Kick-off memo: desktop arm for automation teaching

Technical schools want an arm that every pair of pupils can have on the desk. Industrial trainers are too dear and too heavy to hand out. We will make a six-axis servo desktop arm that picks up small parts with a suction cup, at 2,000 a year.

What it has to do:
- Lift 100 g and hold it in any attitude of the tool for as long as an exercise lasts.
- Reach at least 300 mm from its vertical axis when stretched out. With the cup plumb, pick parts off the board at 240 mm, over a half circle.
- Weigh no more than 750 g, because pupils carry several in one tray.

What it has to fit:
- The schools' boards have a 90 × 90 mm pad for the feet. The M3 inserts there are 66 mm apart front to back, and either 46 or 58 mm apart across.
- The bench supply gives 6 V and at most 10 A (60 W). The bench's stop button has a normally closed contact. Opening it, or breaking its lead, must take power off the drives.
- Commands come over a serial lead from the class computer.
- The bench pump and valve give 0.5 bar of vacuum through hose of 3 mm bore and 5 mm outside.

It is used indoors, in dry and fairly clean rooms. Teachers do the repairs, so any drive must come out with ordinary hand tools.

Works cost should stay under 90 euros, drives included. We are a small sheet-metal shop. There is no budget for moulds or press dies, and the arms are put together by two people at a bench.

Please come back with a layout, the loads on each axis, and an open list of whatever falls short.

The designer's answer:

**What 100 g at full stretch asks**

The worst case is a level forearm with the tool in line with it. I take 90 mm from shoulder to elbow, 165 mm from elbow to wrist and 60 mm from wrist to cup lip. About the elbow, the payload asks 0.1 × 9.81 × 0.225 = 0.22 N m. Forearm, wrist and tool weigh an estimated 142 g, centred about 150 mm out, and add 0.21 N m.

The cost aim points to hobby servos, which bring motor, gears and position sensor in one bought case. A 25 kg cm servo stalls at 2.5 N m. I allow about a third of that, 0.85 N m, for holding.

**Keeping the elbow's load off the shoulder drive**

With a servo on the elbow pivot, the shoulder drive carries everything beyond it: 0.33 N m for the weights at the elbow, 0.43 N m for the forearm's moment, and 0.05 N m for the extra servo. That is about 0.8 of the 0.85 N m.

So both servos sit on the turret, one outside each cheek. The left one turns a 32 mm crank, and a 90 mm link joins this to the tail of the elbow box as a parallelogram. The shoulder then holds about 0.33 N m and the elbow about 0.43 N m, about half of what each may or less.

The price is a limit on travel. The controller keeps the link 30 to 150° from its crank, so the link force at stall stays at 2.5 / (0.032 × sin 30°) = 156 N. The link's 3 × 8 × 4 mm bearings take 180 N at rest.

**The waist servo rides on the turret**

In the base, a standard servo would need 30.5 mm below its mounting face. The base is only 21 mm high and already holds the circuit board. The servo stands on the turret instead, output down, with its horn fixed to the base. The shoulder axis lies 28 mm ahead of the waist, so the upper arm's ears pass in front of the case.

A 25 × 32 × 4 mm ball bearing takes the tipping moment, about 0.8 N m at full reach. The horn has no centre screw. Its spline can slide 0.7 mm and takes up the height tolerances of bearing, posts and servo.

**Links folded from one sheet**

Moulded links are out without moulds, and milling them from solid would spend the cost aim on chips. All frames are 2 mm 5052-H32 aluminium, laser-cut and bent to a 2 mm inside radius. Steel of half the thickness would weigh about 1.5 times as much and leave 1 mm for threads. Two millimetres hold nearly three turns of M4, enough to screw the servos straight into the sheet: each screw pulls 500 N, a quarter of what strips it.

Sheet holds no press fit for a ball bearing, so the flanged ones are bonded into reamed, countersunk seats. Parts that centre something are turned from 6061 bar: the bearing's ring and cup, roll shaft, tube plug and fork hub. The elbow box is too deep for an ordinary punch and is bent over a mandrel. The cradle's servo window comes within 0.2 mm of its bends, so it is milled after bending.

**One driven ear, one floating ear**

The upper arm is a 26 mm wide channel. Its right ear is screwed to the shoulder horn. The left ear runs on a steel stud in the other servo's shaft, through a polymer bush.

The link pulls outside that ear, so the bush carries more than the link: 156 × 35 / 25 = about 220 N at stall. Over 5 × 2 mm that is 22 MPa of the bush's 80. End float of 0.5 mm keeps the cheeks' width from straining the servos. The elbow turns on two 4 × 11 × 4 mm bearings.

**A forearm that rolls with a hose inside**

The roll servo stands behind the elbow, where its weight works against the payload. Its horn drives a shaft in an 8 × 14 × 4 mm bearing, then a 22 × 1 mm tube, 110 mm long. A solid bar would leave hose and leads outside to wind round the arm. Here they run inside, leave through a slot, pass a notch in the upper arm and form a loop behind it.

**Small servos at the wrist**

Tool roll uses an 11 g micro servo that may hold 0.07 N m. On pitch it would fall short: with the tool level, 100 g asks about 0.08 N m there, and about 85 g would be the limit for long holds. Two standard servos would add 100 g and take the arm to about 780 g, over the limit. One on pitch alone would give about 730 g and use up most of the margin. So pitch gets a stronger micro servo of the same case size and spline. It weighs up to 16 g, stalls at 0.30 N m or more at 6 V, and may hold 0.10 N m.

The pitch servo sits outside a 38 mm fork. The cradle's other wall turns on a 3 × 8 × 3 mm bearing, and the hose has a 6.5 mm gap beside it.

**Cup and air**

The bought 20 mm bellows cup has a lip about 19 mm across inside. At 0.5 bar it holds 283 mm² × 0.05 N/mm² = 14 N, against 1 N of payload; held sideways, friction at 0.5 still carries 7 N. Air leaves sideways through a bonded cross tube with a barb for the 3 mm hose.

**Power, stop and leads**

Four standard servos at 2 A, the pitch servo at no more than 1.2 A and the tool's at 0.7 A draw 9.9 A if all stall. The stop contact lies in series with the slide switch in the gate of the board's power switch, so a broken lead also cuts the drives. The controller's regulator sits ahead of that switch, so it stays awake. Six keyed sockets face a window in the base's rear wall; the board's other parts aren't in the model yet. Ties at fork, upper arm, turret and base take the pull, with slack between them.

**Building and repairing it**

The servos are centred first. The turntable is built round its bearing and screwed to the base, followed by waist servo and board. The shoulder is assembled as a unit and lowered on to four screws that stay in the floor. Then come forearm, link, wrist, tool, hose and leads. Servo and frame screws stay loose until the shafts have lined the frames up. For repair, the shoulder lifts off after four nuts, once the ties are cut, the leads unplugged and the hose parted at its coupler.

**Check against the memo**

- Reach 300 mm: met. With the upper arm 70° forward and the forearm 10° down, 28 + 85 + 162 + 3 + 60 = 338 mm.
- Plumb pick at 240 mm: met for reach. With the forearm 24° down, 28 + 85 + 151 + 8 + 3 = 275 mm. The half circle is to be tested, as it takes the waist servo's full 180°.
- 100 g held in any attitude: met for torque, if a third of stall may be held. Long holds are to be tested for heat, with a stronger servo where one overheats. With the tool level and the payload's middle 10 mm beyond the lip, the payload asks 0.1 × 9.81 × 0.070 = 0.07 N m of pitch, and cradle and tool add about 0.01. That is 0.08 N m against 0.10, which leaves room for thicker parts. Forearm roll holds the same 0.08 N m of its 0.85, shoulder and elbow 0.33 and 0.43. Weight hardly turns the plumb waist or the tool roll.
- 750 g: to be tested by weighing. The pieces add up to about 685 g, over my own budget of 595 g, and leads, hose and the board's other parts have the remaining 65 g. Beyond that, the frames must be lightened.
- Pad and inserts: met. The feet cover 80 × 75 mm, with holes for both spacings. A loop of leads lies on the board behind.
- 6 V, 10 A: to be tested. The servos' stall currents add up to 9.9 A, which leaves hardly any margin.
- Stop: to be tested with a pulled lead.
- Vacuum and hose: met, 14 N.
- Serial commands: provided for; to be tested.
- Dry rooms: met with shielded bearings and open joints.
- Drives changed with hand tools: to be tested on all six.
- 90 euros: not costed. Hobby servos, folded sheet, the plain bush and the absence of moulds serve it; the dearer pitch servo counts against it. Parts and labour must be priced before release.
- 2,000 a year by two people: not shown. The hours per arm have to be worked out.

Weak spots: there are no brakes, so the arm sinks when power goes. This stays open: the schools must be asked whether it may, or springs or brakes are needed. The tool hangs on its servo's shaft with no other bearing; the side load must be checked with the servo's maker. The elbow loop has only about 6 mm to spare in its longest pose. The slotted tube needs a stall test in torsion, and a thicker wall if it yields.

design.py (build123d, millimetres) builds the pieces and their assembly, and ends with product, the parts list, where each made piece names the folder of its shop programs. Its other words: bodies: what moves as one, the first standing still; joins: how the copies of a body hold; joints: a tree, each at 0 in the pose drawn; loops: pins that close a linkage; cables: drawn only; order: each copy with the way it comes from, and how far; show: about six seconds of the product at work; stands: false if it is held, hung or bolted down; mounted: what a wall, door or bench holds; yearly: how many are made in a year; spec: the ratings, loads, sizes and flows of such a product; drives: what moves each axis; tools: tool points with their payload. Part 1 of 3:

FILE: design.py
"""Six-axis servo desktop arm with a suction cup, folded from aluminium sheet.

Each link has a frame of its own: x to the right, -y forward, z up. A servo's frame
stands on its mounting face, z along the output, y toward the far end of the case.
"""
from math import acos, atan2, cos, degrees, hypot, radians, sin

from build123d import *


# ---------------------------------------------------------------- axes and pose
SHOULDER_Y, SHOULDER_Z = -28, 78  # axes 2 and 3 are driven about this line
UPPER_ARM = 90  # shoulder to elbow, and the link's centres
CRANK = 32  # crank and the elbow box's tail
RISE = 20  # axis 4 above the elbow
FOREARM = 165  # elbow to axis 5, along the tube
TOOL_AHEAD = 3  # axis 6 ahead of axis 5
YAW, LEAN, DROOP, ROLL, PITCH, TWIST = -28, 41, 10, 3, 10, 5

# ---------------------------------------------------------------- sheet and holes
T = 2
BEND_R = T  # the least that 5052-H32 bears
BEND = BEND_R + T
M2, M3, M4 = 2, 3, 4
CLEAR = {M2: 2.2, M3: 3.4, M4: 4.2}
PIN_HOLE = 3.1  # close fit, where an M3 screw is a pivot
PITCHES = {M2: 0.4, M3: 0.5, M4: 0.7}
NUTS = {M2: (4, 1.6), M3: (5.5, 2.4)}  # ISO 4032: across flats, height
NUT_H, SHIM_D, SHIM_T = NUTS[M3][1], 6, 0.5
CLINCH_NUTS, CLINCH_SHANK = {M3: (4.2, 6.3, 1.5), M4: (5.4, 7.9, 2)}, 0.9  # self-clinching: hole, body, height
CLINCH_D, ELBOW_NUT_HOLE = CLINCH_NUTS[M3][0], CLINCH_NUTS[M4][0]
TIE_W, TIE_T, TIE_HOLE, TIE_SPAN = 1.8, 0.8, 2.4, 5.2  # span: between a tie's two holes
LEAD_IN, RING_EDGE = 0.3, 0.2
SEAM = 0.6  # between a roof and the walls beside it
SEAT = 0.01  # tight or loose on a ring or bush; flanges and shoulders hold each one in
BOND, RING_BOND = 0.04, 0.02  # on the diameter: room for epoxy; for retaining compound, as 2 mm of sheet holds no press fit

# ---------------------------------------------------------------- standard servo, 25T spline
SERVO_W, SERVO_L, SERVO_NOSE = 20.2, 40.5, 10.25  # nose: shaft to the near end
SERVO_MID = SERVO_L / 2 - SERVO_NOSE
SERVO_EAR_T, SERVO_MIDDLE_H, SERVO_BOTTOM_H = 3, 19.5, 8
SERVO_DEPTH = SERVO_EAR_T + SERVO_MIDDLE_H + SERVO_BOTTOM_H
SERVO_TOP, SERVO_RIDGE, SERVO_BOSS = 7, 8.3, 9.2
SERVO_OVER_EARS, SERVO_EAR_W, SERVO_RIB = 54.5, 18.6, 1.8
SERVO_HOLES = [(x, SERVO_MID + y) for y in (-48.5 / 2, 48.5 / 2) for x in (-5, 5)]
SERVO_WINDOW = (21, 41)
SERVO_CORNERS = [(x, SERVO_MID + y) for y in (-18, 18) for x in (-7.9, 7.9)]
SERVO_LEAD = (-SERVO_NOSE - 2, -SERVO_DEPTH + 5.5)
SPLINE_D, SPLINE_TEETH, SPLINE_TOP, SPLINE_THREAD = 5.9, 25, 12.8, 7
HORN_D, HORN_T, HORN_FACE, HORN_PCD = 20, 2.2, 14, 14
SERVO_TILT = 45
HORN_POCKET = HORN_D + 0.05  # centres the disc horn

# ---------------------------------------------------------------- micro servo, 20T spline
MICRO_W, MICRO_L, MICRO_NOSE = 12.2, 22.5, 5.75
MICRO_MID = MICRO_L / 2 - MICRO_NOSE
MICRO_DEPTH, MICRO_EAR_T, MICRO_TOP, MICRO_TOWER = 21, 2.5, 1.5, 5.2
MICRO_HOLES = [(0, MICRO_MID + y) for y in (-14, 14)]
MICRO_WINDOW, WINDOW_R = (12.6, 23.4), 1.2
MICRO_CORNERS = [(x, MICRO_MID + y) for y in (-9.6, 9.6) for x in (-4.5, 4.5)]
MICRO_LEAD = (-MICRO_NOSE, -16.5)
MICRO_SPLINE_D, MICRO_TEETH, MICRO_SPLINE_TOP, MICRO_THREAD = 4.8, 20, 8.2, 5.5
MICRO_HORN_BACK, MICRO_HUB, MICRO_HUB_HOLE = 9, 6.9, 7
MICRO_HORN_SEAT = MICRO_SPLINE_TOP + 0.7
PITCH_HORN_BACK, PITCH_HORN_T, PITCH_HORN_R, PITCH_HORN_DIP = 10.5, 2, 11.5, 21
ROLL_HORN_T, ROLL_HORN_SCREWS = 1.5, [(-6.5, 0), (6.5, 0)]

# ---------------------------------------------------------------- ball bearings: bore, outside, width, flange, flange width
BASE_BEARING = (25, 32, 4, 0, 0)  # 6705
ELBOW_BEARING = (4, 11, 4, 12.5, 1)  # F694
LINK_BEARING = (3, 8, 4, 9.5, 0.9)  # F693: bears 180 N at rest, and the link has 156 at most, at stall
PIVOT_BEARING = (3, 8, 3, 9.2, 0.6)  # MF83, at the wrist
ROLL_BEARING = (8, 14, 4, 15.6, 0.8)  # MF148
IDLER_BUSH = (5, 6, 3.5, 10, 0.5)  # plain polymer bush of the shoulder: 220 N at stall are 22 MPa of its 80
ELBOW_SEAT, LINK_SEAT, PIVOT_SEAT, ROLL_SEAT = [size[1] + RING_BOND for size in (ELBOW_BEARING, LINK_BEARING, PIVOT_BEARING, ROLL_BEARING)]
IDLER_SEAT = IDLER_BUSH[1] - SEAT

# ---------------------------------------------------------------- base
BASE_X, BASE_L, BASE_W, BASE_H, FOOT = -5, 80, 55, 21, 10
FOOT_HOLES = [(BASE_X + x, y) for x in (-29, -23, 23, 29) for y in (-33, 33)]
BASE_SLOT_L, BASE_SLOTS = 7, [(x, y) for x in (-38, 32) for y in (-5, 5)]
BASE_HOLE_D, BASE_HOLES = 2.5, [(-27.5, -2.7), (-27.5, 2.7), (-32.5, 0)]
FRONT_OPENINGS = [(-15, 15, 5.5), (10, 7, 5.5)]  # middle, width, height
REAR_OPENING = (BASE_X, 61, 12.5)  # the servos are plugged in through it
BASE_TIE = (30, 12.5)  # x, z of the leads' tie on the rear wall
BOARD_POST_L, BOARD_POSTS = 8, [(x, y) for half, y in ((16, -12), (20, 4.5)) for x in (-half, half)]

# ---------------------------------------------------------------- turntable
SPACER_BORE, SPACER_D, STANDOFF_H = 3.2, 5, 3
HUB_LOBE_R, HUB_SCREW_R, LAND_D, KEY_HOLE = 6, 15, 27.5, 6.5
HUB_DISC_Z = BASE_H + STANDOFF_H
BEARING_Z = HUB_DISC_Z + 2 * T
FLOOR_Z = BEARING_Z + BASE_BEARING[2]
RING_D, RING_HUB_D, RING_BORE, RING_H = 57, 44, 30, STANDOFF_H + T
RING_TOP = RING_H - 0.15  # the bearing stands proud, so that the floor clamps it
RING_SCREWS = [(x, y) for x in (-6.5, 6.5) for y in (-24, 24)]
FLOOR_SCREW = (-11.5, -15.5)
HORN_CUP_FLOOR, HORN_CUP_RIM = 2.3, 1
SPLINE_FLOAT = 0.7  # the waist's horn has no centre screw: its spline slides, and takes up the heights of bearing, posts and servo
DECK_TOP = BEARING_Z + HORN_CUP_FLOOR + SPLINE_FLOAT + HORN_FACE
DECK_POST_L = DECK_TOP - FLOOR_Z - 2 * T
DECK_POSTS = [(x, y) for half, y in ((17.5, 8), (12.8, 33.5)) for x in (-half, half)]
POST_AF, DECK_L, DECK_W = 4.7, 57, 27

# ---------------------------------------------------------------- turret
TURRET_W, TURRET_FRONT, TURRET_BACK = 59, -27, 31
CHEEK_R, CHEEK_FOOT_X, CHEEK_KNEE_H, CHEEK_HEEL_H = 20.5, 16.5, 7.5, 14
CHEEK_HOLE = (23, 10.5)  # above the foot
CHEEK_SCREWS = [(x, y) for x in (-20.5, 20.5) for y in (-19, 24)]
HORN_X = TURRET_W / 2 - HORN_FACE

# ---------------------------------------------------------------- upper arm, crank and link
ARM_W, ARM_WEB_Y, ARM_WEB_Z, ARM_WEB_TILT = 26, -12, (-1.5, 76), 1.5
ARM_X = HORN_X - ARM_W / 2  # the right ear lies on its horn
ARM_EAR_R, ARM_TOP_R, ARM_TAPER_Z = 10.5, 8, 35
ARM_ELBOW = (-UPPER_ARM * sin(radians(ARM_WEB_TILT)), UPPER_ARM * cos(radians(ARM_WEB_TILT)))
ARM_HOLES = [(-2, 63), (-2, 74)]
ARM_NOTCH = (11, 6)  # width and depth at the web's head, for hose and sleeve side by side
ARM_TIE = (0, 24)  # y, z of the tie that holds them on the left wall
CRANK_TIP_R, LINK_W, LINK_EYE_R, KEEPER_D = 4.5, 7, 6.5, 10  # the keeper holds the link on its bearing
STUD_D, STUD_THREAD_L, STUD_RELIEF_D, STUD_RELIEF_L = 7, 6, 2.3, 1.3
STUD_PLAY, STUD_FLOAT = 0.04, 0.5  # in the bush and before its flange, so that the cheeks' width strains neither servo
STUD_KEY, STUD_KEY_L, STUD_PILOT_L = 2.5, 2.5, 3.5  # hexagon socket
STUD_COLLAR_L = HORN_X + ARM_X - ARM_W / 2 - IDLER_BUSH[4] - STUD_FLOAT
STUD_TOP = STUD_COLLAR_L + IDLER_BUSH[2] + 2 * STUD_FLOAT

# ---------------------------------------------------------------- elbow box
BOX_W, BOX_FRONT, BOX_BACK, BOX_BOTTOM, BOX_TOP, BOX_ROOF_Y = 39, -16, 49, 4.5, 36, 5
BOX_LUG_R, BOX_TAIL_R, BOX_SLOT_W = 7.5, 6, 19
BOX_HOLE, BOX_SIDE_SLOT, BOX_SIDE_SLOT_L = (44.5, 25.5), (44.5, 15), 9.5
PLATE_Y, PLATE_W, PLATE_TOP, PLATE_BOTTOM = 26, 31, RISE + 38.5, RISE - 18.5
PLATE_SCREWS = [(PLATE_Y - 5.5, z) for z in (RISE - 8, RISE)]
PLATE_SPAN, PLATE_NUT_EDGE = BOX_W - 2 * T - 0.1, 5  # the box's walls spring in to the flanges
ELBOW_SPACER_D, ELBOW_LAND = 8, (6, 0.5)  # the land bears on the inner ring alone
ELBOW_SPACER_L = BOX_W / 2 + ELBOW_BEARING[4] - ELBOW_BEARING[2] - ARM_W / 2
LINK_FACE_X = ARM_X - BOX_W / 2 - SHIM_T  # inner face of the link's bearings
KEEPER_T = -HORN_X - LINK_FACE_X - SHIM_T

# ---------------------------------------------------------------- wrist
FORK_W, FORK_H, FORK_FRONT, FORK_BACK, FORK_BRIDGE_Y = 38, 24, -11.5, 35, 25.5
FORK_HOLES = [(y, 9) for y in (-3, 1.5, 6)]
FORK_EYE_D, FORK_EYE = 4.4, (27.5, 5)
FORK_TIE = (-7, 5.5)  # y, z: holds the hose on the left cheek, beside the cradle's swing
CRADLE_W = FORK_W - 2 * PITCH_HORN_BACK + 2 * T
CRADLE_FLOOR, CRADLE_FRONT, CRADLE_BACK = -10, -25, 8
PIVOT_PROUD = PIVOT_BEARING[2] - PIVOT_BEARING[4] - T
WRIST_SPACER_D, WRIST_SPACER_L = 6, (FORK_W - CRADLE_W) / 2 - T - PIVOT_PROUD

# ---------------------------------------------------------------- forearm tube
TUBE_D, TUBE_WALL, TUBE_GAP = 22, 1, 0.5
TUBE_BORE = TUBE_D - 2 * TUBE_WALL
TUBE_SEAT, TUBE_SEAT_L = 20.3, 10  # bored in each end
PLUG_L, PLUG_COLLAR_L, PLUG_RECESS = 11, 2, (17, 0.8)  # the recess clears the bearing's flange
FORK_HUB_L, FORK_HUB_COLLAR_L, FORK_HUB_BORE, FORK_HUB_PCD, FORK_HUB_THREAD_L = 10.5, 1.5, 12, 16, 6
CABLE_BUSH = (10, FORK_HUB_BORE + 2 * SEAT, 12)  # pressed into the hub: centres the fork, and lines both for hose and leads
PLUG_Y = BOX_FRONT - TUBE_GAP
TUBE_Y = PLUG_Y - PLUG_COLLAR_L
TUBE_L = FOREARM - FORK_BACK - FORK_HUB_COLLAR_L + TUBE_Y
TUBE_SLOT = (27, 30, 14)  # middle from the rear end, length, width
GROMMET_T, GROMMET_LIP = 0.7, 1.2
TUBE_SCREW_Z = 5  # from each end
ROLL_HORN_Y = PLATE_Y + T - HORN_FACE
PLUG_SCREW_Z, FORK_HUB_SCREW_Z = PLUG_COLLAR_L + TUBE_SCREW_Z, FORK_HUB_COLLAR_L + TUBE_SCREW_Z
SHAFT_D, SHAFT_FLANGE_D, SHAFT_FLANGE_T, SHAFT_RIM_H, SHAFT_RECESS = ROLL_BEARING[0], 23, 4, 1.2, (6.2, 2)
SHAFT_L = ROLL_HORN_Y - PLUG_Y + PLUG_L
SHAFT_SCREW_Z = ROLL_HORN_Y - PLUG_Y + PLUG_SCREW_Z

# ---------------------------------------------------------------- tool
DISC_D, DISC_SCREW_R, DISC_SPACER_L, TOOL_POST_L = 31.5, 12, 1, 6
TOOL_POSTS = [(x, y) for x in (-6, 6) for y in (-6, 6)]
UPPER_DISC_Z = CRADLE_FLOOR - MICRO_HORN_BACK
LOWER_DISC_Z = UPPER_DISC_Z - DISC_SPACER_L - NUT_H - T
BRACKET_Z = LOWER_DISC_Z - TOOL_POST_L
BRACKET_W, BRACKET_L, BRACKET_SPAN, BRACKET_H = 26, 26, 43, 11.5
BRACKET_ARM_W, BRACKET_ARM_H = 12, 10
BRACKET_SLOT_L, BRACKET_HOLE_X, BRACKET_HOLE_Z = 10.4, 9, -7.8  # clear of the bend
STEM_D, STEM_L, STEM_BORE, STEM_THREAD_L = 8, 9.5, 2.5, 3.5
NIPPLE_D, NIPPLE_NECK, NIPPLE_NECK_L, NIPPLE_L = 6.5, 5, 2.5, 5.5  # for a cup that takes a 5 mm nipple
BAR_TUBE_D, BAR_D, BAR_DROP, BAR_BORE, BARB_D, BARB_L = 6, 5, 6, 2, 3.8, 7  # barb for 3 mm hose
BAR_REACH, BAR_THREAD_L, BAR_SEAL_T = 17.5, 5, 0.5  # to each side of the stem; a screw and a sealing ring shut the far end
CUP_D, CUP_NECK_D, CUP_H, CUP_STRETCH = 20, 15, 18.5, 0.6  # the neck is stretched over the nipple

# ---------------------------------------------------------------- hose, leads and their spiral wraps
HOSE_D, WIRE_D, SLEEVE_D = 5, 1.3, 5
BUNDLE_W = WIRE_D + SLEEVE_D + HOSE_D  # lead 4, the wrist's leads in their sleeve and the hose, side by side on the upper arm's wall
WRAP_PITCH, WRAP_GAP, WRIST_WRAP_D = 11, 1, 5.5
TRUNK_W, TRUNK_L, TRUNK_OFF = 4.2, 8.6, 11.5  # the stack of six leads; its middle behind the deck post that it is tied to

# ---------------------------------------------------------------- servo board
BOARD_X, BOARD_W, BOARD_T = (-31, 44), 44, 1.6
BOARD_Z = BASE_H - BOARD_POST_L
PIN, PIN_PITCH = 0.64, 2.54
HEADER_PITCH, HEADER_Y = 10, 19.5
HEADERS = [(HEADER_PITCH * (2.5 - k) - BASE_X, HEADER_Y) for k in range(6)]
HEADER_TAIL, COMMAND_PADS, COMMAND_PITCH, BOARD_R = 2.77, (-22.8, -16), 3.6, 2
RELIEF_D, RELIEF_X = 1.5, COMMAND_PADS[0] - 6  # the command lead is threaded through the board
PLUG_SIZE, PLUG_BEVEL = (7.8, 14, 2.6), 0.8
SHROUD_L, SHROUD_WALL, SHROUD_PLAY = 7, 0.9, 0.1  # the wall counts from the plug, with its play


# ================================================================ sketch and feature helpers
X, Y, Z = Vector(1, 0, 0), Vector(0, 1, 0), Vector(0, 0, 1)
ON_FLOOR = (Align.CENTER, Align.CENTER, Align.MIN)
HANGING = (Align.CENTER, Align.CENTER, Align.MAX)


def polar(radius, angle):
    return radius * cos(radians(angle)), radius * sin(radians(angle))


def circle_of(diameter, start=45):
    return [polar(diameter / 2, start + 90 * k) for k in range(4)]


def tangent(point, centre, radius, side):
    """Where a line from point touches the circle; side 1 lies anticlockwise of point."""
    du, dv = point[0] - centre[0], point[1] - centre[1]
    u, v = polar(radius, degrees(atan2(dv, du) + side * acos(radius / hypot(du, dv))))
    return centre[0] + u, centre[1] + v


def mirrored(*half):
    """A whole outline from the corners of its right half."""
    return [*half, *[(-c[0], *c[1:]) for c in reversed(half)]]


def outline(*corners, mode=Mode.ADD):
    """A polygon in the open sketch; a corner (u, v, radius) is rounded."""
    with BuildSketch(mode=Mode.PRIVATE) as shape:
        Polygon(*[c[:2] for c in corners], align=None)
        for u, v, *radius in corners:
            if radius:
                fillet(shape.vertices().sort_by_distance((u, v))[0], radius[0])
    add(shape.sketch, mode=mode)


def holes(diameter, places):
    with Locations(*places):
        Circle(diameter / 2, mode=Mode.SUBTRACT)


def servo_seat(place):
    """Window, rib notches and tapped holes for a standard servo (48.5 x 10)."""
    with Locations(place * Pos(0, SERVO_MID)):
        RectangleRounded(*SERVO_WINDOW, 0.5, mode=Mode.SUBTRACT)
        SlotOverall(SERVO_OVER_EARS - 3, SERVO_RIB + 0.8, rotation=90, mode=Mode.SUBTRACT)
    holes(M4, [place * Pos(p) for p in SERVO_HOLES])


def bend(middle, first, second, length):
    """The square bend between the faces that look along first and second, about middle."""
    with BuildSketch(Plane(middle, x_dir=first, z_dir=first.cross(second)), mode=Mode.PRIVATE) as section:
        Circle(BEND)
        Circle(BEND_R, mode=Mode.SUBTRACT)
        Rectangle(BEND, BEND, align=Align.MIN, mode=Mode.INTERSECT)
    extrude(section.sketch, amount=length / 2, both=True)


def bend_slot(middle, first, second, length, reach_first, reach_second, radius):
    """A cut-out through a bend that reaches on into the two faces beside it."""
    for normal, along, reach in ((first, second, reach_first), (second, first, reach_second)):
        plane = Plane(middle, x_dir=-along, z_dir=normal)
        with BuildSketch(plane, mode=Mode.PRIVATE) as slot:
            outline((-BEND, -length / 2), *[(reach, v, radius) if reach else (0, v) for v in (-length / 2, length / 2)], (-BEND, length / 2))
        extrude(slot.sketch, amount=BEND + 0.1, mode=Mode.SUBTRACT)


def wall_plane(side, width):
    """The inner face of the left (-1) or right (1) wall of a channel; sketches are in y, z."""
    return Plane.YZ.offset(side * (width / 2 - T))


def turned(*profile):
    """A solid of revolution about z through (diameter, z) points."""
    with BuildSketch(Plane.XZ, mode=Mode.PRIVATE) as section:
        outline(*[(c[0] / 2, *c[1:]) for c in profile])
    revolve(section.sketch, Axis.Z)


def bores(diameter, places, start, depth):
    with Locations(*[(*p, start) for p in places]):
        Cylinder(diameter / 2, depth, align=ON_FLOOR, mode=Mode.SUBTRACT)


def radial_bore(diameter, z, start, depth, x=0):
    """A hole along +y at height z."""
    with Locations(Plane((x, start, z), z_dir=Y)):
        Cylinder(diameter / 2, depth, align=ON_FLOOR, mode=Mode.SUBTRACT)


def lead_in(diameter, mouth, inward):
    """The countersink at the mouth of a reamed seat."""
    with Locations(Plane(mouth, z_dir=inward)):
        Cone(diameter / 2 + LEAD_IN, diameter / 2, LEAD_IN, align=ON_FLOOR, mode=Mode.SUBTRACT)


def spline(diameter, teeth, z):
    with BuildSketch(Plane.XY.offset(z), mode=Mode.PRIVATE) as section:
        Polygon(*[polar(diameter / 2 - 0.25 * (k % 2), 180 * k / teeth) for k in range(2 * teeth)], align=None)
    return section.sketch


def hexagon(flats, z=0):
    with BuildSketch(Plane.XY.offset(z), mode=Mode.PRIVATE) as section:
        RegularPolygon(flats / 2, 6, major_radius=False)
    return section.sketch


# ================================================================ base and turntable
def make_base():
    left, right, edge = BASE_X - BASE_L / 2, BASE_X + BASE_L / 2, BASE_W / 2 - BEND
    heel, toe = BASE_W / 2 + BEND_R, BASE_W / 2 + FOOT
    with BuildPart() as base:
        with BuildSketch(Plane.XY.offset(BASE_H - T)):
            front = [(left, -7, 0.5), (left + 3, -8, 1), (left + 3, -19, 1), (left, -20, 0.5), (left, -edge),
                     (right, -edge), (right, -21, 0.5), (right - 3, -20, 1), (right - 3, -9.5, 1), (right + 3, -9, 1)]
            outline(*front, *[(c[0], -c[1], *c[2:]) for c in reversed(front)])
            with Locations(*BASE_SLOTS):
                SlotOverall(BASE_SLOT_L, CLEAR[M3], mode=Mode.SUBTRACT)
            holes(BASE_HOLE_D, BASE_HOLES)
            holes(CLINCH_D, BOARD_POSTS)
            holes(CLEAR[M3], circle_of(2 * HUB_SCREW_R, 0))
        extrude(amount=T)
        for side in (-1, 1):
            bend((BASE_X, side * edge, BASE_H - BEND), Z, side * Y, BASE_L)
            with Locations((BASE_X, side * (BASE_W - T) / 2, BASE_H / 2)):
                Box(BASE_L, T, BASE_H - 2 * BEND)
            bend((BASE_X, side * heel, BEND), -side * Y, -Z, BASE_L)
            with BuildSketch():
                foot = [(left, heel), (left, toe - 3, 1), (left + 5, toe - 3, 1), (left + 8, toe, 1), (-2, toe, 1), (0.5, toe - 3, 1),
                        (12, toe - 3, 1), (14, toe, 1), (right - 8, toe, 1), (right - 5, toe - 3, 1), (right, toe - 3, 1), (right, heel)]
                outline(*[(c[0], side * c[1], *c[2:]) for c in foot])
            extrude(amount=T)
        bores(CLEAR[M3], FOOT_HOLES, 0, T)
        for side in (-1, 1):
            radial_bore(TIE_HOLE, BASE_TIE[1] + side * TIE_SPAN / 2, edge, BEND, x=BASE_TIE[0])
        for side, openings, into_foot in ((-1, FRONT_OPENINGS, 1.2), (1, [REAR_OPENING], 0)):
            for x, width, height in openings:
                bend_slot((x, side * heel, BEND), -side * Y, -Z, width, height - BEND, into_foot, 1)
    return base.part


def make_hub_disc():
    with BuildPart() as disc:
        with BuildSketch() as cross:
            for angle in (0, 90):
                SlotCenterToCenter(2 * HUB_SCREW_R, 2 * HUB_LOBE_R, rotation=angle)
            fillet([v for v in cross.vertices() if abs(abs(v.X) - abs(v.Y)) < 0.01], HUB_LOBE_R + 2)
            holes(CLINCH_D, circle_of(2 * HUB_SCREW_R, 0))
            holes(CLEAR[M3], circle_of(HORN_PCD))
        extrude(amount=T)
    return disc.part


def make_land_disc():  # under the cup and the inner ring, clear of the outer one
    with BuildPart() as disc:
        with BuildSketch():
            Circle(LAND_D / 2)
            holes(CLEAR[M3], circle_of(HORN_PCD))
        extrude(amount=T)
    return disc.part


def horn_cup_profile():
    seat, width, pocket, c = BASE_BEARING[0] + SEAT, BASE_BEARING[2], HORN_POCKET, LEAD_IN
    top = width + HORN_CUP_RIM
    return [(KEY_HOLE, 0), (seat - 2 * c, 0), (seat, c), (seat, width), (LAND_D, width),
            (LAND_D, top), (pocket + 2 * c, top), (pocket, top - c), (pocket, HORN_CUP_FLOOR), (KEY_HOLE, HORN_CUP_FLOOR)]


def make_horn_cup():  # k5 seat for the 6705's inner ring, pocket for the 25T disc horn; its screws draw it solid on to the land disc
    with BuildPart() as cup:
        turned(*horn_cup_profile())
        bores(CLEAR[M3], circle_of(HORN_PCD), 0, HORN_CUP_FLOOR)
    return cup.part


def ring_profile():
    seat, lip, c = BASE_BEARING[1] - SEAT, RING_H - BASE_BEARING[2], LEAD_IN
    return [(RING_BORE, 0), (RING_D - 2 * c, 0), (RING_D, c), (RING_D, T - c), (RING_D - 2 * c, T), (RING_HUB_D, T), (RING_HUB_D, RING_TOP),
            (seat + 2 * c, RING_TOP), (seat, RING_TOP - c), (seat, lip), (RING_BORE, lip)]


def make_turntable_ring():  # K7 seat for the 6705's outer ring
    with BuildPart() as ring:
        turned(*ring_profile())
        bores(CLEAR[M3], RING_SCREWS, 0, T)
        bores(M3, [*DECK_POSTS[:2], FLOOR_SCREW], 0, RING_H)
    return ring.part


# ================================================================ turret
def make_turret_floor():
    edge = TURRET_W / 2 - BEND - 0.5
    with BuildPart() as floor:
        with BuildSketch():
            outline(*mirrored((9.5, TURRET_FRONT - 3, 1), (13.5, TURRET_FRONT + 2.5, 1), (16, TURRET_FRONT, 1),
                              (edge, TURRET_FRONT, 1.5), (edge, TURRET_BACK, 2), (CHEEK_FOOT_X, DECK_POSTS[3][1] + 4.5, 2)))
            holes(RING_BORE - 0.5, [(0, 0)])
            holes(CLINCH_D, RING_SCREWS)
            holes(M3, CHEEK_SCREWS)  # the screws stay in the floor when the cheeks' nuts come off
            holes(CLEAR[M3], [*DECK_POSTS, FLOOR_SCREW])
        extrude(amount=T)
    return floor.part


def make_servo_deck():
    (lug_x, lug_y), front, back = DECK_POSTS[1], SERVO_MID - DECK_L / 2, SERVO_MID + DECK_L / 2
    with BuildPart() as deck:
        with BuildSketch():
            outline(*mirrored((9, front, 1), (DECK_W / 2, front + 5.5, 1), (DECK_W / 2, lug_y - 6, 1), (lug_x + 4, lug_y - 3, 2), (lug_x + 4, lug_y + 3, 2),
                              (CHEEK_FOOT_X - 0.2, lug_y + 6, 1), (CHEEK_FOOT_X - 0.2, back, 3)))
            servo_seat(Location())
            holes(CLEAR[M3], DECK_POSTS)
        extrude(amount=T)
    return deck.part


def make_right_cheek():
    foot_z, root = FLOOR_Z + T, TURRET_W / 2 - BEND
    shoulder, knee, heel = (SHOULDER_Y, SHOULDER_Z), (TURRET_FRONT, foot_z + CHEEK_KNEE_H), (TURRET_BACK, foot_z + CHEEK_HEEL_H)
    lug_y = DECK_POSTS[1][1]
    with BuildPart() as cheek:
        with BuildSketch(wall_plane(1, TURRET_W)):
            outline((TURRET_FRONT, foot_z + BEND), (TURRET_BACK, foot_z + BEND), (*heel, 3), tangent(heel, shoulder, CHEEK_R, 1),
                    tangent(knee, shoulder, CHEEK_R, -1), (*knee, 1))
            with Locations(shoulder):
                Circle(CHEEK_R)
            servo_seat(Pos(shoulder) * Rot(0, 0, -90 - SERVO_TILT))
            holes(CLEAR[M3], [(CHEEK_HOLE[0], foot_z + CHEEK_HOLE[1])])
        extrude(amount=T)
        bend((root, (TURRET_FRONT + TURRET_BACK) / 2, foot_z + BEND), X, -Z, TURRET_BACK - TURRET_FRONT)
        with BuildSketch(Plane.XY.offset(foot_z)):
            outline((root, TURRET_FRONT), (root, TURRET_BACK), (CHEEK_FOOT_X, TURRET_BACK, 1), (CHEEK_FOOT_X, lug_y + 8, 1),
                    (22, lug_y + 4.5, 1), (22, lug_y - 4.5, 1), (CHEEK_FOOT_X, lug_y - 8, 1), (CHEEK_FOOT_X, TURRET_FRONT, 1))
            holes(CLEAR[M3], CHEEK_SCREWS[2:])
        extrude(amount=T)
    return cheek.part


def make_left_cheek():
    right = make_right_cheek()
    with BuildPart() as cheek:
        add(right)
        mirror(about=Plane.YZ, mode=Mode.REPLACE)
    return cheek.part


# ================================================================ upper arm and elbow linkage
def make_upper_arm():
    (foot, head), half, root = ARM_WEB_Z, ARM_W / 2 - BEND, ARM_WEB_Y + BEND
    notch, depth = ARM_NOTCH[0] / 2, ARM_NOTCH[1]
    with BuildPart() as arm:
        with BuildSketch(Plane.XZ.offset(-ARM_WEB_Y - T)):
            outline(*mirrored((4, foot + 2.5, 1), (5.5, foot, 0.5), (half, foot), (half, head), (notch + 1, head, 0.5), (notch, head - depth, 2)))
        extrude(amount=T)
        for side in (-1, 1):
            bend((side * half, root, (foot + head) / 2), -Y, side * X, head - foot)
            with BuildSketch(wall_plane(side, ARM_W)):
                waist = (ARM_EAR_R, ARM_TAPER_Z)
                outline((root, 0), (ARM_EAR_R, 0), waist, tangent(waist, ARM_ELBOW, ARM_TOP_R, 1), (root, ARM_ELBOW[1]))
                Circle(ARM_EAR_R)
                with Locations((root, 0)):
                    Rectangle(ARM_W, 3 * ARM_EAR_R, align=(Align.MAX, Align.CENTER), mode=Mode.SUBTRACT)
                with Locations(ARM_ELBOW):
                    Circle(ARM_TOP_R)
                holes(CLEAR[M3], circle_of(HORN_PCD) + ARM_HOLES)  # 25T disc horn; on the left, ways for the key
                holes(ELBOW_NUT_HOLE, [ARM_ELBOW])
                holes(KEY_HOLE if side > 0 else IDLER_SEAT, [(0, 0)])
                if side < 0:
                    holes(TIE_HOLE, [(ARM_TIE[0] + way * TIE_SPAN / 2, ARM_TIE[1]) for way in (-1, 1)])
            extrude(amount=side * T)
        lead_in(IDLER_SEAT, (-ARM_W / 2, 0, 0), X)
    return arm.part


def make_crank():
    big, small = ARM_EAR_R, CRANK_TIP_R
    angle = degrees(acos((big - small) / CRANK))
    (bu, bv), (su, sv) = polar(big, angle), polar(small, angle)
    with BuildPart() as crank:
        with BuildSketch():
            outline((bu, -bv), (CRANK + su, -sv), (CRANK + su, sv), (bu, bv))
            Circle(big)
            with Locations((CRANK, 0)):
                Circle(small)
            holes(STUD_D + 0.4, [(0, 0)])
            holes(CLEAR[M3], circle_of(HORN_PCD))  # 25T disc horn
            holes(CLINCH_D, [(CRANK, 0)])
        extrude(amount=T)
    return crank.part


def make_link():
    eyes = [(0, 0), (UPPER_ARM, 0)]
    with BuildPart() as link:
        with BuildSketch() as bar:
            with Locations((UPPER_ARM / 2, 0)):
                Rectangle(UPPER_ARM, LINK_W)
            with Locations(*eyes):
                Circle(LINK_EYE_R)
            fillet([v for v in bar.vertices() if abs(abs(v.Y) - LINK_W / 2) < 0.01], 8)
            holes(LINK_SEAT, eyes)
        extrude(amount=T)
        for eye in eyes:
            lead_in(LINK_SEAT, eye, Z)
    return link.part


def stud_profile():
    journal, c = IDLER_BUSH[0] - STUD_PLAY, LEAD_IN
    return [(M3 - 2 * c, -STUD_THREAD_L), (M3, c - STUD_THREAD_L), (M3, -STUD_RELIEF_L), (STUD_RELIEF_D, -STUD_RELIEF_L), (STUD_RELIEF_D, 0),
            (STUD_D, 0), (STUD_D, STUD_COLLAR_L), (journal, STUD_COLLAR_L), (journal, STUD_TOP - c), (journal - 2 * c, STUD_TOP)]


def make_idler_stud():  # holds the left horn and carries the upper arm's left ear
    with BuildPart() as stud:
        turned((0, -STUD_THREAD_L), *stud_profile(), (0, STUD_TOP))
        bores(STUD_KEY, [(0, 0)], STUD_TOP - STUD_PILOT_L, STUD_PILOT_L)
        extrude(hexagon(STUD_KEY, STUD_TOP), amount=-STUD_KEY_L, mode=Mode.SUBTRACT)
    return stud.part


def sleeve(bore, outside, length):
    with BuildPart() as part:
        with BuildSketch():
            Circle(outside / 2)
            Circle(bore / 2, mode=Mode.SUBTRACT)
        extrude(amount=length)
    return part.part


def spacer_profile(bore, outside, length, land=None):
    """From the bearing's inner ring to the chamfered end, which leads the way through the bearing's seat."""
    c = LEAD_IN
    start = [(land[0], 0), land, (outside, land[1])] if land else [(outside, 0)]
    return [(bore, 0), *start, (outside, length - c), (outside - 2 * c, length), (bore, length)]


ELBOW_SPACER = spacer_profile(CLEAR[M4], ELBOW_SPACER_D, ELBOW_SPACER_L, ELBOW_LAND)
WRIST_SPACER = spacer_profile(PIN_HOLE, WRIST_SPACER_D, WRIST_SPACER_L)


def make_elbow_spacer():
    with BuildPart() as spacer:
        turned(*ELBOW_SPACER)
    return spacer.part


def make_wrist_spacer():
    with BuildPart() as spacer:
        turned(*WRIST_SPACER)
    return spacer.part


# ================================================================ elbow box and forearm
def make_elbow_box():
    half, root, eave = BOX_W / 2 - BEND, BOX_FRONT + BEND, BOX_TOP - BEND
    roof, corner = half - 0.5, eave - 0.5
    with BuildPart() as box:
        with BuildSketch(Plane.XZ.offset(-BOX_FRONT - T)):
            outline(*mirrored((4, BOX_BOTTOM - 1, 5), (9, BOX_BOTTOM, 5), (half, BOX_BOTTOM), (half, corner), (roof, corner), (roof, eave)))
            holes(ROLL_SEAT, [(0, RISE)])
        extrude(amount=T)
        lead_in(ROLL_SEAT, (0, BOX_FRONT, RISE), Y)
        bend((0, root, eave), -Y, Z, 2 * roof)
        with BuildSketch(Plane.XY.offset(BOX_TOP - T)):
            outline(*mirrored((roof, root), (roof, root + 1), (BOX_W / 2 - T - SEAM, root + 2, 0.5), (BOX_W / 2 - T - SEAM, BOX_ROOF_Y, 1)))
        extrude(amount=T)
        bend_slot((0, root, eave), -Y, Z, BOX_SLOT_W, 0, 2.5, 1.5)
        for side in (-1, 1):
            bend((side * half, root, (BOX_BOTTOM + corner) / 2), -Y, side * X, corner - BOX_BOTTOM)
            with BuildSketch(wall_plane(side, BOX_W)):
                chin, hip = (root, BOX_BOTTOM - 1), (13, BOX_BOTTOM + 1.5)
                outline((root, BOX_TOP, 0.5), chin, tangent(chin, (0, 0), BOX_LUG_R, 1), tangent(hip, (0, 0), BOX_LUG_R, -1), (*hip, 1),
                        (BOX_BACK - 3, hip[1], 1), (BOX_BACK, hip[1] + 3, 1), (BOX_BACK, 28, 1), (BOX_BACK - 3, 31, 1), (34, 32, 1), (32, BOX_TOP, 1))
                Circle(BOX_LUG_R)
                if side < 0:  # tail for the link
                    outline((CRANK - BOX_TAIL_R, hip[1]), (CRANK - BOX_TAIL_R, 0), (CRANK + BOX_TAIL_R, 0), (CRANK + BOX_TAIL_R, hip[1]))
                    with Locations((CRANK, 0)):
                        Circle(BOX_TAIL_R)
                    holes(CLINCH_D, [(CRANK, 0)])
                holes(ELBOW_SEAT, [(0, 0)])
                holes(CLEAR[M3], PLATE_SCREWS + [BOX_HOLE])
                with Locations(BOX_SIDE_SLOT):
                    SlotOverall(BOX_SIDE_SLOT_L, CLEAR[M3], rotation=90, mode=Mode.SUBTRACT)
            extrude(amount=side * T)
            lead_in(ELBOW_SEAT, (side * BOX_W / 2, 0, 0), -side * X)
    return box.part


def make_roll_plate():
    half, root, tip = PLATE_SPAN / 2 - BEND, PLATE_Y + T - BEND, PLATE_SCREWS[0][0] - PLATE_NUT_EDGE
    low, high = PLATE_SCREWS[0][1] - PLATE_NUT_EDGE, PLATE_SCREWS[1][1] + PLATE_NUT_EDGE
    with BuildPart() as plate:
        with BuildSketch(Plane.XZ.offset(-PLATE_Y - T)):
            outline(*mirrored((9, PLATE_BOTTOM, 1), (half, low - 1), (half, high + 2), (PLATE_W / 2, high + 4, 1),
                              (PLATE_W / 2, PLATE_TOP - 3.5, 1), (PLATE_W / 2 - 3.5, PLATE_TOP, 1)))
            servo_seat(Pos(0, RISE))
        extrude(amount=T)
        for side in (-1, 1):  # flanges
            bend((side * half, root, (low + high) / 2), Y, side * X, high - low)
            with BuildSketch(wall_plane(side, PLATE_SPAN)):
                outline((root, low), (root, high), (tip, high, 2), (tip, low, 2))
                holes(CLINCH_D, PLATE_SCREWS)
            extrude(amount=side * T)
    return plate.part


def roll_shaft_profile():
    d, rim, c = SHAFT_D - SEAT, -SHAFT_RIM_H, LEAD_IN
    return [(HORN_POCKET, 0), (HORN_POCKET, rim + c), (HORN_POCKET + 2 * c, rim), (SHAFT_FLANGE_D, rim), (SHAFT_FLANGE_D, SHAFT_FLANGE_T),
            (d, SHAFT_FLANGE_T), (d, SHAFT_L - c), (d - 2 * c, SHAFT_L)]


def make_roll_shaft():  # g6 in the MF148, free to slide; the flange's rim centres it on the 25T disc horn
    with BuildPart() as shaft:
        turned((0, 0), *roll_shaft_profile(), (0, SHAFT_L))
        bores(SHAFT_RECESS[0], [(0, 0)], 0, SHAFT_RECESS[1])
        bores(CLEAR[M3], circle_of(HORN_PCD), 0, SHAFT_FLANGE_T)
        radial_bore(M3, SHAFT_SCREW_Z, -SHAFT_D, 2 * SHAFT_D)
    return shaft.part


def tube_end(collar, length):
    """A collar that the tube's end stops on, and the pilot in its seat."""
    d, c = TUBE_SEAT - BOND, LEAD_IN
    return [(TUBE_D, 0), (TUBE_D, collar), (d, collar), (d, length - 2 * c), (d - 4 * c, length)]


def plug_profile():
    (recess, depth), c = PLUG_RECESS, LEAD_IN
    return [(SHAFT_D, depth + c), (SHAFT_D + 2 * c, depth), (recess, depth), (recess, 0), *tube_end(PLUG_COLLAR_L, PLUG_L), (SHAFT_D, PLUG_L)]


def make_tube_plug():
    with BuildPart() as plug:
        turned(*plug_profile())
        radial_bore(CLEAR[M3], PLUG_SCREW_Z, -TUBE_D / 2, TUBE_D / 2)
    return plug.part


def tube_seat_profile(end, inward):
    floor = end + inward * TUBE_SEAT_L
    return [(TUBE_SEAT + 2 * RING_EDGE, end), (TUBE_SEAT, end + inward * RING_EDGE), (TUBE_SEAT, floor), (TUBE_BORE, floor)]


def make_forearm_tube():
    middle, length, width = TUBE_SLOT
    with BuildPart() as tube:
        turned((TUBE_D, 0), (TUBE_D, TUBE_L), *tube_seat_profile(TUBE_L, -1), *reversed(tube_seat_profile(0, 1)))
        with BuildSketch(Plane.XZ):  # way out for hose and leads
            with Locations((0, middle)):
                SlotOverall(length, width, rotation=90)
        extrude(amount=TUBE_D, mode=Mode.SUBTRACT)
        for z in (TUBE_SCREW_Z, TUBE_L - TUBE_SCREW_Z):
            radial_bore(CLEAR[M3], z, -TUBE_D, TUBE_D)
    return tube.part


def fork_hub_profile():
    mouth = FORK_HUB_BORE + 2 * LEAD_IN
    return [(FORK_HUB_BORE, LEAD_IN), (mouth, 0), *tube_end(FORK_HUB_COLLAR_L, FORK_HUB_L), (mouth, FORK_HUB_L), (FORK_HUB_BORE, FORK_HUB_L - LEAD_IN)]


def make_fork_hub():
    with BuildPart() as hub:
        turned(*fork_hub_profile())
        bores(M2 - PITCHES[M2], circle_of(FORK_HUB_PCD), 0, FORK_HUB_L)
        bores(M2, circle_of(FORK_HUB_PCD), 0, FORK_HUB_THREAD_L)
        radial_bore(M3, FORK_HUB_SCREW_Z, -TUBE_D / 2, TUBE_D / 2)
    return hub.part


# ================================================================ wrist
def make_fork():
    half, root, top = FORK_W / 2 - BEND, FORK_BACK - BEND, FORK_H / 2
    eave = top - BEND
    roof, corner = half - 0.5, eave - 0.5
    with BuildPart() as fork:
        with BuildSketch(Plane.XZ.offset(-FORK_BACK)):
            outline(*mirrored((half, -top), (half, corner), (roof, corner), (roof, eave)))
            holes(FORK_HUB_BORE + 0.2, [(0, 0)])
            holes(CLEAR[M2], circle_of(FORK_HUB_PCD))
        extrude(amount=T)
        bend((0, root, eave), Y, Z, 2 * roof)
        with BuildSketch(Plane.XY.offset(top - T)):
            edge = FORK_W / 2 - T - SEAM
            outline(*mirrored((roof, root), (roof, root - 0.5), (edge, root - 1.5, 0.5), (edge, FORK_BRIDGE_Y, 0.5),
                              (2.7, FORK_BRIDGE_Y, 0.5), (2.2, FORK_BRIDGE_Y + 3.5, 1)))
        extrude(amount=T)
        for side in (-1, 1):
            bend((side * half, root, (corner - top) / 2), Y, side * X, corner + top)
            with BuildSketch(wall_plane(side, FORK_W)):
                outline((root, -top), (root, top, 1), (FORK_BRIDGE_Y, top, 0.5), (FORK_BRIDGE_Y - 0.5, top - 1.5, 0.5), (12.5, top - 1.5, 0.5), (11, top, 0.5),
                        (FORK_FRONT + 4, top, 1), (FORK_FRONT, top - 4, 1), (FORK_FRONT, 4 - top, 1), (FORK_FRONT + 4, -top, 1))
                holes(TIE_HOLE, FORK_HOLES)
                holes(FORK_EYE_D, [FORK_EYE])
                if side > 0:  # micro servo, 23.4 x 12.6 window and two M2 at 28
                    with Locations((MICRO_MID, 0)):
                        RectangleRounded(*reversed(MICRO_WINDOW), WINDOW_R, mode=Mode.SUBTRACT)
                    holes(CLEAR[M2], [(y, x) for x, y in MICRO_HOLES])
                else:
                    holes(PIVOT_SEAT, [(0, 0)])
                    holes(TIE_HOLE, [(FORK_TIE[0], FORK_TIE[1] + way * TIE_SPAN / 2) for way in (-1, 1)])
            extrude(amount=side * T)
        lead_in(PIVOT_SEAT, (-FORK_W / 2, 0, 0), X)
    return fork.part


def make_cradle():
    half, root = CRADLE_W / 2 - BEND, CRADLE_FLOOR + BEND_R
    window_y, middle = -TOOL_AHEAD - MICRO_MID, (CRADLE_FRONT + CRADLE_BACK) / 2
    with BuildPart() as cradle:
        with BuildSketch(Plane.XY.offset(CRADLE_FLOOR - T)):
            with Locations((0, middle)):
                Rectangle(2 * half, CRADLE_BACK - CRADLE_FRONT)
            with Locations((0, window_y)):  # micro servo, 23.4 x 12.6 window and two M2 at 28
                RectangleRounded(*MICRO_WINDOW, WINDOW_R, mode=Mode.SUBTRACT)
            holes(CLEAR[M2], [(x, -TOOL_AHEAD - y) for x, y in MICRO_HOLES])
        extrude(amount=T)
        for side in (-1, 1):
            bend((side * half, middle, root), -Z, side * X, CRADLE_BACK - CRADLE_FRONT)
            with BuildSketch(wall_plane(side, CRADLE_W)):
                outline((CRADLE_FRONT, root), (CRADLE_BACK, root), (CRADLE_BACK, 2.5, 1), (4, 6.5, 2), (-3.5, 6.5, 2), (-7, 3, 2),
                        (CRADLE_FRONT + 3, 3, 0.5), (CRADLE_FRONT, -1.5, 0.5))
                if side > 0:
                    holes(MICRO_HUB_HOLE, [(0, 0)])
                    holes(CLEAR[M2], [polar(PITCH_HORN_R, 180 + PITCH_HORN_DIP)])
                else:
                    holes(CLINCH_D, [(0, 0)])
            extrude(amount=side * T)
    return cradle.part


# ================================================================ tool
def make_upper_disc():
    with BuildPart() as disc:
        with BuildSketch():
            Circle(DISC_D / 2)
            holes(MICRO_HUB_HOLE, [(0, 0)])
            holes(M2, ROLL_HORN_SCREWS)
            holes(CLEAR[M3], [(0, -DISC_SCREW_R), (0, DISC_SCREW_R)])
        extrude(amount=T)
    return disc.part


def make_lower_disc():
    with BuildPart() as disc:
        with BuildSketch():
            Circle(DISC_D / 2)
            holes(KEY_HOLE, [(0, 0)])
            holes(M3, TOOL_POSTS)
            holes(CLEAR[M3], circle_of(2 * DISC_SCREW_R, 0))
        extrude(amount=T)
    return disc.part


def make_cup_bracket():
    half, arm, root, tip = BRACKET_W / 2, BRACKET_ARM_W / 2, BRACKET_L / 2 - BEND, BRACKET_SPAN / 2 - BEND
    with BuildPart() as bracket:
        with BuildSketch(Plane.XY.offset(-T)):
            outline(*mirrored((half, -root), (half, -arm, 1), (tip, -arm), (tip, arm), (half, arm, 1), (half, root)))
            holes(CLEAR[M3], [*TOOL_POSTS, (0, 0), (-DISC_SCREW_R, 0), (DISC_SCREW_R, 0)])
        extrude(amount=T)
        for side in (-1, 1):
            bend((0, side * root, -BEND), Z, side * Y, BRACKET_W)
            with BuildSketch(Plane.XZ.offset(-side * (BRACKET_L / 2 - T))):
                outline(*mirrored((half - 3, -BRACKET_H, 1), (half, 3 - BRACKET_H, 1), (half, -BEND)))
                holes(CLEAR[M3], [(-BRACKET_HOLE_X, BRACKET_HOLE_Z), (BRACKET_HOLE_X, BRACKET_HOLE_Z)])
                with Locations((0, BRACKET_HOLE_Z)):
                    SlotOverall(BRACKET_SLOT_L, CLEAR[M3], mode=Mode.SUBTRACT)
            extrude(amount=-side * T)
            bend((side * tip, 0, -BEND), Z, side * X, BRACKET_ARM_W)
            with BuildSketch(wall_plane(side, BRACKET_SPAN)):
                outline(*mirrored((arm, -BRACKET_ARM_H, 1), (arm, -BEND)))
            extrude(amount=side * T)
            bend_slot((side * tip, 0, -BEND), Z, side * X, HOSE_D + 0.6, 1.5, BRACKET_H, 1)
    return bracket.part


def stem_profile():
    c, barb = LEAD_IN, -STEM_L - NIPPLE_NECK_L
    return [(STEM_D - 2 * c, 0), (STEM_D, -c), (STEM_D, -STEM_L), (NIPPLE_NECK, -STEM_L), (NIPPLE_NECK, barb), (NIPPLE_D, barb),
            (NIPPLE_D, barb - 1), (NIPPLE_NECK - 1, -STEM_L - NIPPLE_L)]


def make_cup_stem():
    with BuildPart() as stem:
        turned((STEM_BORE, 0), *stem_profile(), (STEM_BORE, -STEM_L - NIPPLE_L))
        bores(M3, [(0, 0)], -STEM_THREAD_L, STEM_THREAD_L)
        radial_bore(BAR_D, -BAR_DROP, -STEM_D, 2 * STEM_D)
    return stem.part


def air_bar_profile():
    seat, stalk, end, c = BAR_D - BOND, BARB_D - 0.6, BAR_REACH, LEAD_IN
    crest = end + BARB_L - 3
    return [(seat - 2 * c, -end), (seat, c - end), (seat, STEM_D / 2), (BAR_TUBE_D, STEM_D / 2),
            (BAR_TUBE_D, end), (stalk, end), (stalk, crest - 0.5), (BARB_D, crest - 0.5), (BARB_D, crest), (BARB_D - 0.8, end + BARB_L)]

def make_air_bar():  # bonded airtight through the stem; its side hole looks down into the cup
    with BuildPart() as bar:
        turned((BAR_BORE, -BAR_REACH), *air_bar_profile(), (BAR_BORE, BAR_REACH + BARB_L))
        bores(M3, [(0, 0)], -BAR_REACH, BAR_THREAD_L)
        bores(M3 - PITCHES[M3], [(0, 0)], -BAR_REACH, BAR_THREAD_L + 2)
        radial_bore(BAR_BORE, 0, -BAR_D, BAR_D)
    return bar.part


def make_servo_board():
    with BuildPart() as board:
        with BuildSketch():
            with Locations((sum(BOARD_X) / 2, 0)):
                RectangleRounded(BOARD_X[1] - BOARD_X[0], BOARD_W, BOARD_R)
            holes(SPACER_BORE, BOARD_POSTS)
            holes(RELIEF_D, [(RELIEF_X, COMMAND_PADS[1] + k * COMMAND_PITCH) for k in (-1, 0, 1)])
        extrude(amount=BOARD_T)
    return board.part


# ================================================================ bought: servos and horns
def servo_section(z):
    with BuildSketch(Plane.XY.offset(z), mode=Mode.PRIVATE) as section:
        with Locations((0, SERVO_MID)):
            RectangleRounded(SERVO_W, SERVO_L, 1.2)
    return section.sketch


def make_servo_top():
    far = SERVO_L - SERVO_NOSE
    with BuildPart() as top:
        extrude(servo_section(-SERVO_EAR_T), amount=SERVO_EAR_T + SERVO_TOP)
        chamfer(top.edges().group_by(Axis.Z)[-1], 0.5)
        with BuildSketch(Plane.YZ):  # slope over the motor's pinion
            outline((far - 8, SERVO_TOP), (far + 1, SERVO_TOP - 2.2), (far + 1, SERVO_TOP))
        extrude(amount=SERVO_W, both=True, mode=Mode.SUBTRACT)
        with BuildSketch(Plane.XY.offset(SERVO_TOP)):  # ridge over the gears
            Circle(9)
            outline((9, 0), (9, far - 9, 1), (-9, far - 9, 1), (-9, 0))
        extrude(amount=SERVO_RIDGE - SERVO_TOP)
        Cylinder(6.5, SERVO_BOSS, align=ON_FLOOR)
        with BuildSketch():  # ears, open toward their ends
            with Locations((0, SERVO_MID)):
                RectangleRounded(SERVO_EAR_W, SERVO_OVER_EARS, 1.5)
            holes(4.4, SERVO_HOLES)
            with Locations(*[(x, y + (2 if y > 0 else -2)) for x, y in SERVO_HOLES]):
                Rectangle(2.4, 4, mode=Mode.SUBTRACT)
        extrude(amount=-SERVO_EAR_T)
        with BuildSketch(Plane.YZ):  # ribs on the ears
            reach = SERVO_OVER_EARS / 2 - 2.5
            outline((SERVO_MID - reach, 0), (SERVO_MID + reach, 0), (far, 1.8), (-SERVO_NOSE, 1.8))
        extrude(amount=SERVO_RIB / 2, both=True)
        bores(SPLINE_D + 0.15, [(0, 0)], 1, SERVO_BOSS)
    return top.part


def make_servo_middle():
    with BuildPart() as middle:
        extrude(servo_section(-SERVO_EAR_T), amount=-SERVO_MIDDLE_H)
    return middle.part


def make_servo_bottom():
    lead_y, lead_z = SERVO_LEAD
    with BuildPart() as bottom:
        extrude(servo_section(-SERVO_DEPTH), amount=SERVO_BOTTOM_H)
        chamfer(bottom.edges().group_by(Axis.Z)[0], 1.1)
        with Locations(*[(x * 1.07, SERVO_MID + (y - SERVO_MID) * 1.03, -SERVO_DEPTH) for x, y in SERVO_CORNERS]):
            Cylinder(2.9, 1.8, align=ON_FLOOR, mode=Mode.SUBTRACT)
        with Locations((0, -SERVO_NOSE, lead_z)):  # the lead's grommet
            Box(7, 2 * (-SERVO_NOSE - lead_y), 4)
    return bottom.part


def case_screw_head(diameter, height):
    with BuildPart() as head:
        Cylinder(diameter / 2, height, align=HANGING)
        fillet(head.edges().sort_by(Axis.Z)[0], height / 2)
        with Locations(Pos(0, 0, -height), Pos(0, 0, -height) * Rot(0, 0, 90)):
            Box(0.6 * diameter, 0.14 * diameter, height, mode=Mode.SUBTRACT)
    return head.part


def make_servo_case_screw():  # the head alone
    return case_screw_head(3.6, 1.5)


def make_micro_case_screw():  # the head alone
    return case_screw_head(2.2, 0.8)


def make_servo_output():
    with BuildPart() as output:
        with Locations((0, 0, 1.05)):
            Cylinder(SPLINE_D / 2 + 0.05, SERVO_BOSS - 1, align=ON_FLOOR)
        extrude(spline(SPLINE_D, SPLINE_TEETH, SERVO_BOSS), amount=SPLINE_TOP - SERVO_BOSS)
        bores(M3, [(0, 0)], SPLINE_TOP - SPLINE_THREAD, SPLINE_THREAD)
    return output.part


def make_disc_horn():
    hub, back = SERVO_BOSS + 0.3, HORN_FACE - HORN_T
    with BuildPart() as horn:
        turned((3.2, hub), (8.8, hub), (8.8, back), (HORN_D, back), (HORN_D, HORN_FACE - 0.2), (HORN_D - 0.4, HORN_FACE), (3.2, HORN_FACE))
        extrude(spline(SPLINE_D, SPLINE_TEETH, hub), amount=SPLINE_TOP - hub, mode=Mode.SUBTRACT)
        bores(M3, circle_of(HORN_PCD), back, HORN_T)
    return horn.part


def make_micro_case():
    with BuildPart() as case:
        with BuildSketch(Plane.XY.offset(-MICRO_DEPTH)):
            with Locations((0, MICRO_MID)):
                RectangleRounded(MICRO_W, MICRO_L, 1)
        extrude(amount=MICRO_DEPTH + MICRO_TOP)
        fillet(case.edges().group_by(Axis.Z)[0], 0.4)
        with BuildSketch(Plane.XY.offset(MICRO_LEAD[1] - 1)):  # seam of the bottom cover
            with Locations((0, MICRO_MID)):
                Rectangle(MICRO_W + 1, MICRO_L + 1)
                RectangleRounded(MICRO_W - 0.4, MICRO_L - 0.4, 0.8, mode=Mode.SUBTRACT)
        extrude(amount=0.3, mode=Mode.SUBTRACT)
        with BuildSketch():  # ears
            with Locations((0, MICRO_MID)):
                RectangleRounded(MICRO_W - 0.2, 32, 0.8)
            holes(CLEAR[M2], MICRO_HOLES)
        extrude(amount=-MICRO_EAR_T)
        with BuildSketch():  # gear tower
            Circle(MICRO_NOSE - 0.05)
            with Locations((0, 5.5)):
                Circle(2.7)
        extrude(amount=MICRO_TOWER)
        bores(MICRO_SPLINE_D + 0.15, [(0, 0)], 0, MICRO_TOWER)
        bores(2.6, MICRO_CORNERS, -MICRO_DEPTH, 0.8)
    return case.part


def make_micro_output():
    with BuildPart() as output:
        with Locations((0, 0, 0.05)):
            Cylinder(MICRO_SPLINE_D / 2 + 0.05, MICRO_TOWER, align=ON_FLOOR)
        extrude(spline(MICRO_SPLINE_D, MICRO_TEETH, MICRO_TOWER), amount=MICRO_SPLINE_TOP - MICRO_TOWER)
        bores(M2, [(0, 0)], MICRO_SPLINE_TOP - MICRO_THREAD, MICRO_THREAD)
    return output.part


def micro_horn(screws, hole, back, thickness):
    hub = MICRO_TOWER + 0.4
    with BuildPart() as horn:
        with BuildSketch(Plane.XY.offset(back)):
            Circle(MICRO_HUB / 2)
            for x, y in screws:
                outline((0, -2.7), (x, -2), (x, 2), (0, 2.7))
                with Locations((x, y)):
                    Circle(2)
            holes(hole, screws)
        extrude(amount=thickness)
        with Locations((0, 0, hub)):
            Cylinder(MICRO_HUB / 2, back - hub, align=ON_FLOOR)
        extrude(spline(MICRO_SPLINE_D, MICRO_TEETH, hub), amount=MICRO_SPLINE_TOP - hub, mode=Mode.SUBTRACT)
        bores(CLEAR[M2], [(0, 0)], hub, back)
        bores(4.4, [(0, 0)], MICRO_HORN_SEAT, back)
    return horn.part


def make_pitch_horn():
    return micro_horn([(PITCH_HORN_R, 0)], M2, PITCH_HORN_BACK, PITCH_HORN_T)


def make_roll_horn():
    return micro_horn(ROLL_HORN_SCREWS, CLEAR[M2], MICRO_HORN_BACK, ROLL_HORN_T)


# ================================================================ bought: bearings, cup, plugs
def make_inner_ring(bore, outside, width, flange, flange_w):
    land, c = bore + 0.38 * (outside - bore), RING_EDGE
    with BuildPart() as ring:
        turned((bore, c), (bore + 2 * c, 0), (land, 0), (land, width), (bore + 2 * c, width), (bore, width - c))
    return ring.part


def make_outer_ring(bore, outside, width, flange, flange_w):
    """With its shields; a flange lies from z = 0 up."""
    shield, rim, c = bore + 0.38 * (outside - bore) + 0.06, outside - 0.26 * (outside - bore), RING_EDGE
    collar = [(flange, 0), (flange, flange_w), (outside, flange_w)] if flange else [(outside - 2 * c, 0), (outside, c)]
    with BuildPart() as ring:
        turned((shield, 0.3), (rim, 0.3), (rim, 0), *collar, (outside, width - c), (outside - 2 * c, width), (rim, width), (rim, width - 0.3), (shield, width - 0.3))
    return ring.part


def make_idler_bush():
    (bore, outside, length, flange, flange_w), c = IDLER_BUSH, RING_EDGE
    with BuildPart() as bush:
        turned((bore, LEAD_IN), (bore + 2 * LEAD_IN, 0), (flange, 0), (flange, flange_w), (outside, flange_w), (outside, length - c),
               (outside - 2 * c, length), (bore, length))
    return bush.part


def make_suction_cup():
    lip, neck, mouth, throat = -CUP_H, CUP_NECK_D, NIPPLE_NECK - CUP_STRETCH, NIPPLE_D - CUP_STRETCH
    outside = [(neck, 0, 0.5), (neck, -7.8, 1), (10.2, -9.6, 0.4), (18.8, -12.4, 0.7), (11, -15.2, 0.4), (CUP_D, lip + 0.5), (CUP_D, lip)]
    inside = [(CUP_D - 1, lip), (9, -15.3), (15.6, -12.4), (8.2, -9.7), (throat, -7), (throat, -NIPPLE_NECK_L), (mouth, -NIPPLE_NECK_L), (mouth, 0)]
    with BuildPart() as cup:
        turned(*outside, *inside)
    return cup.part
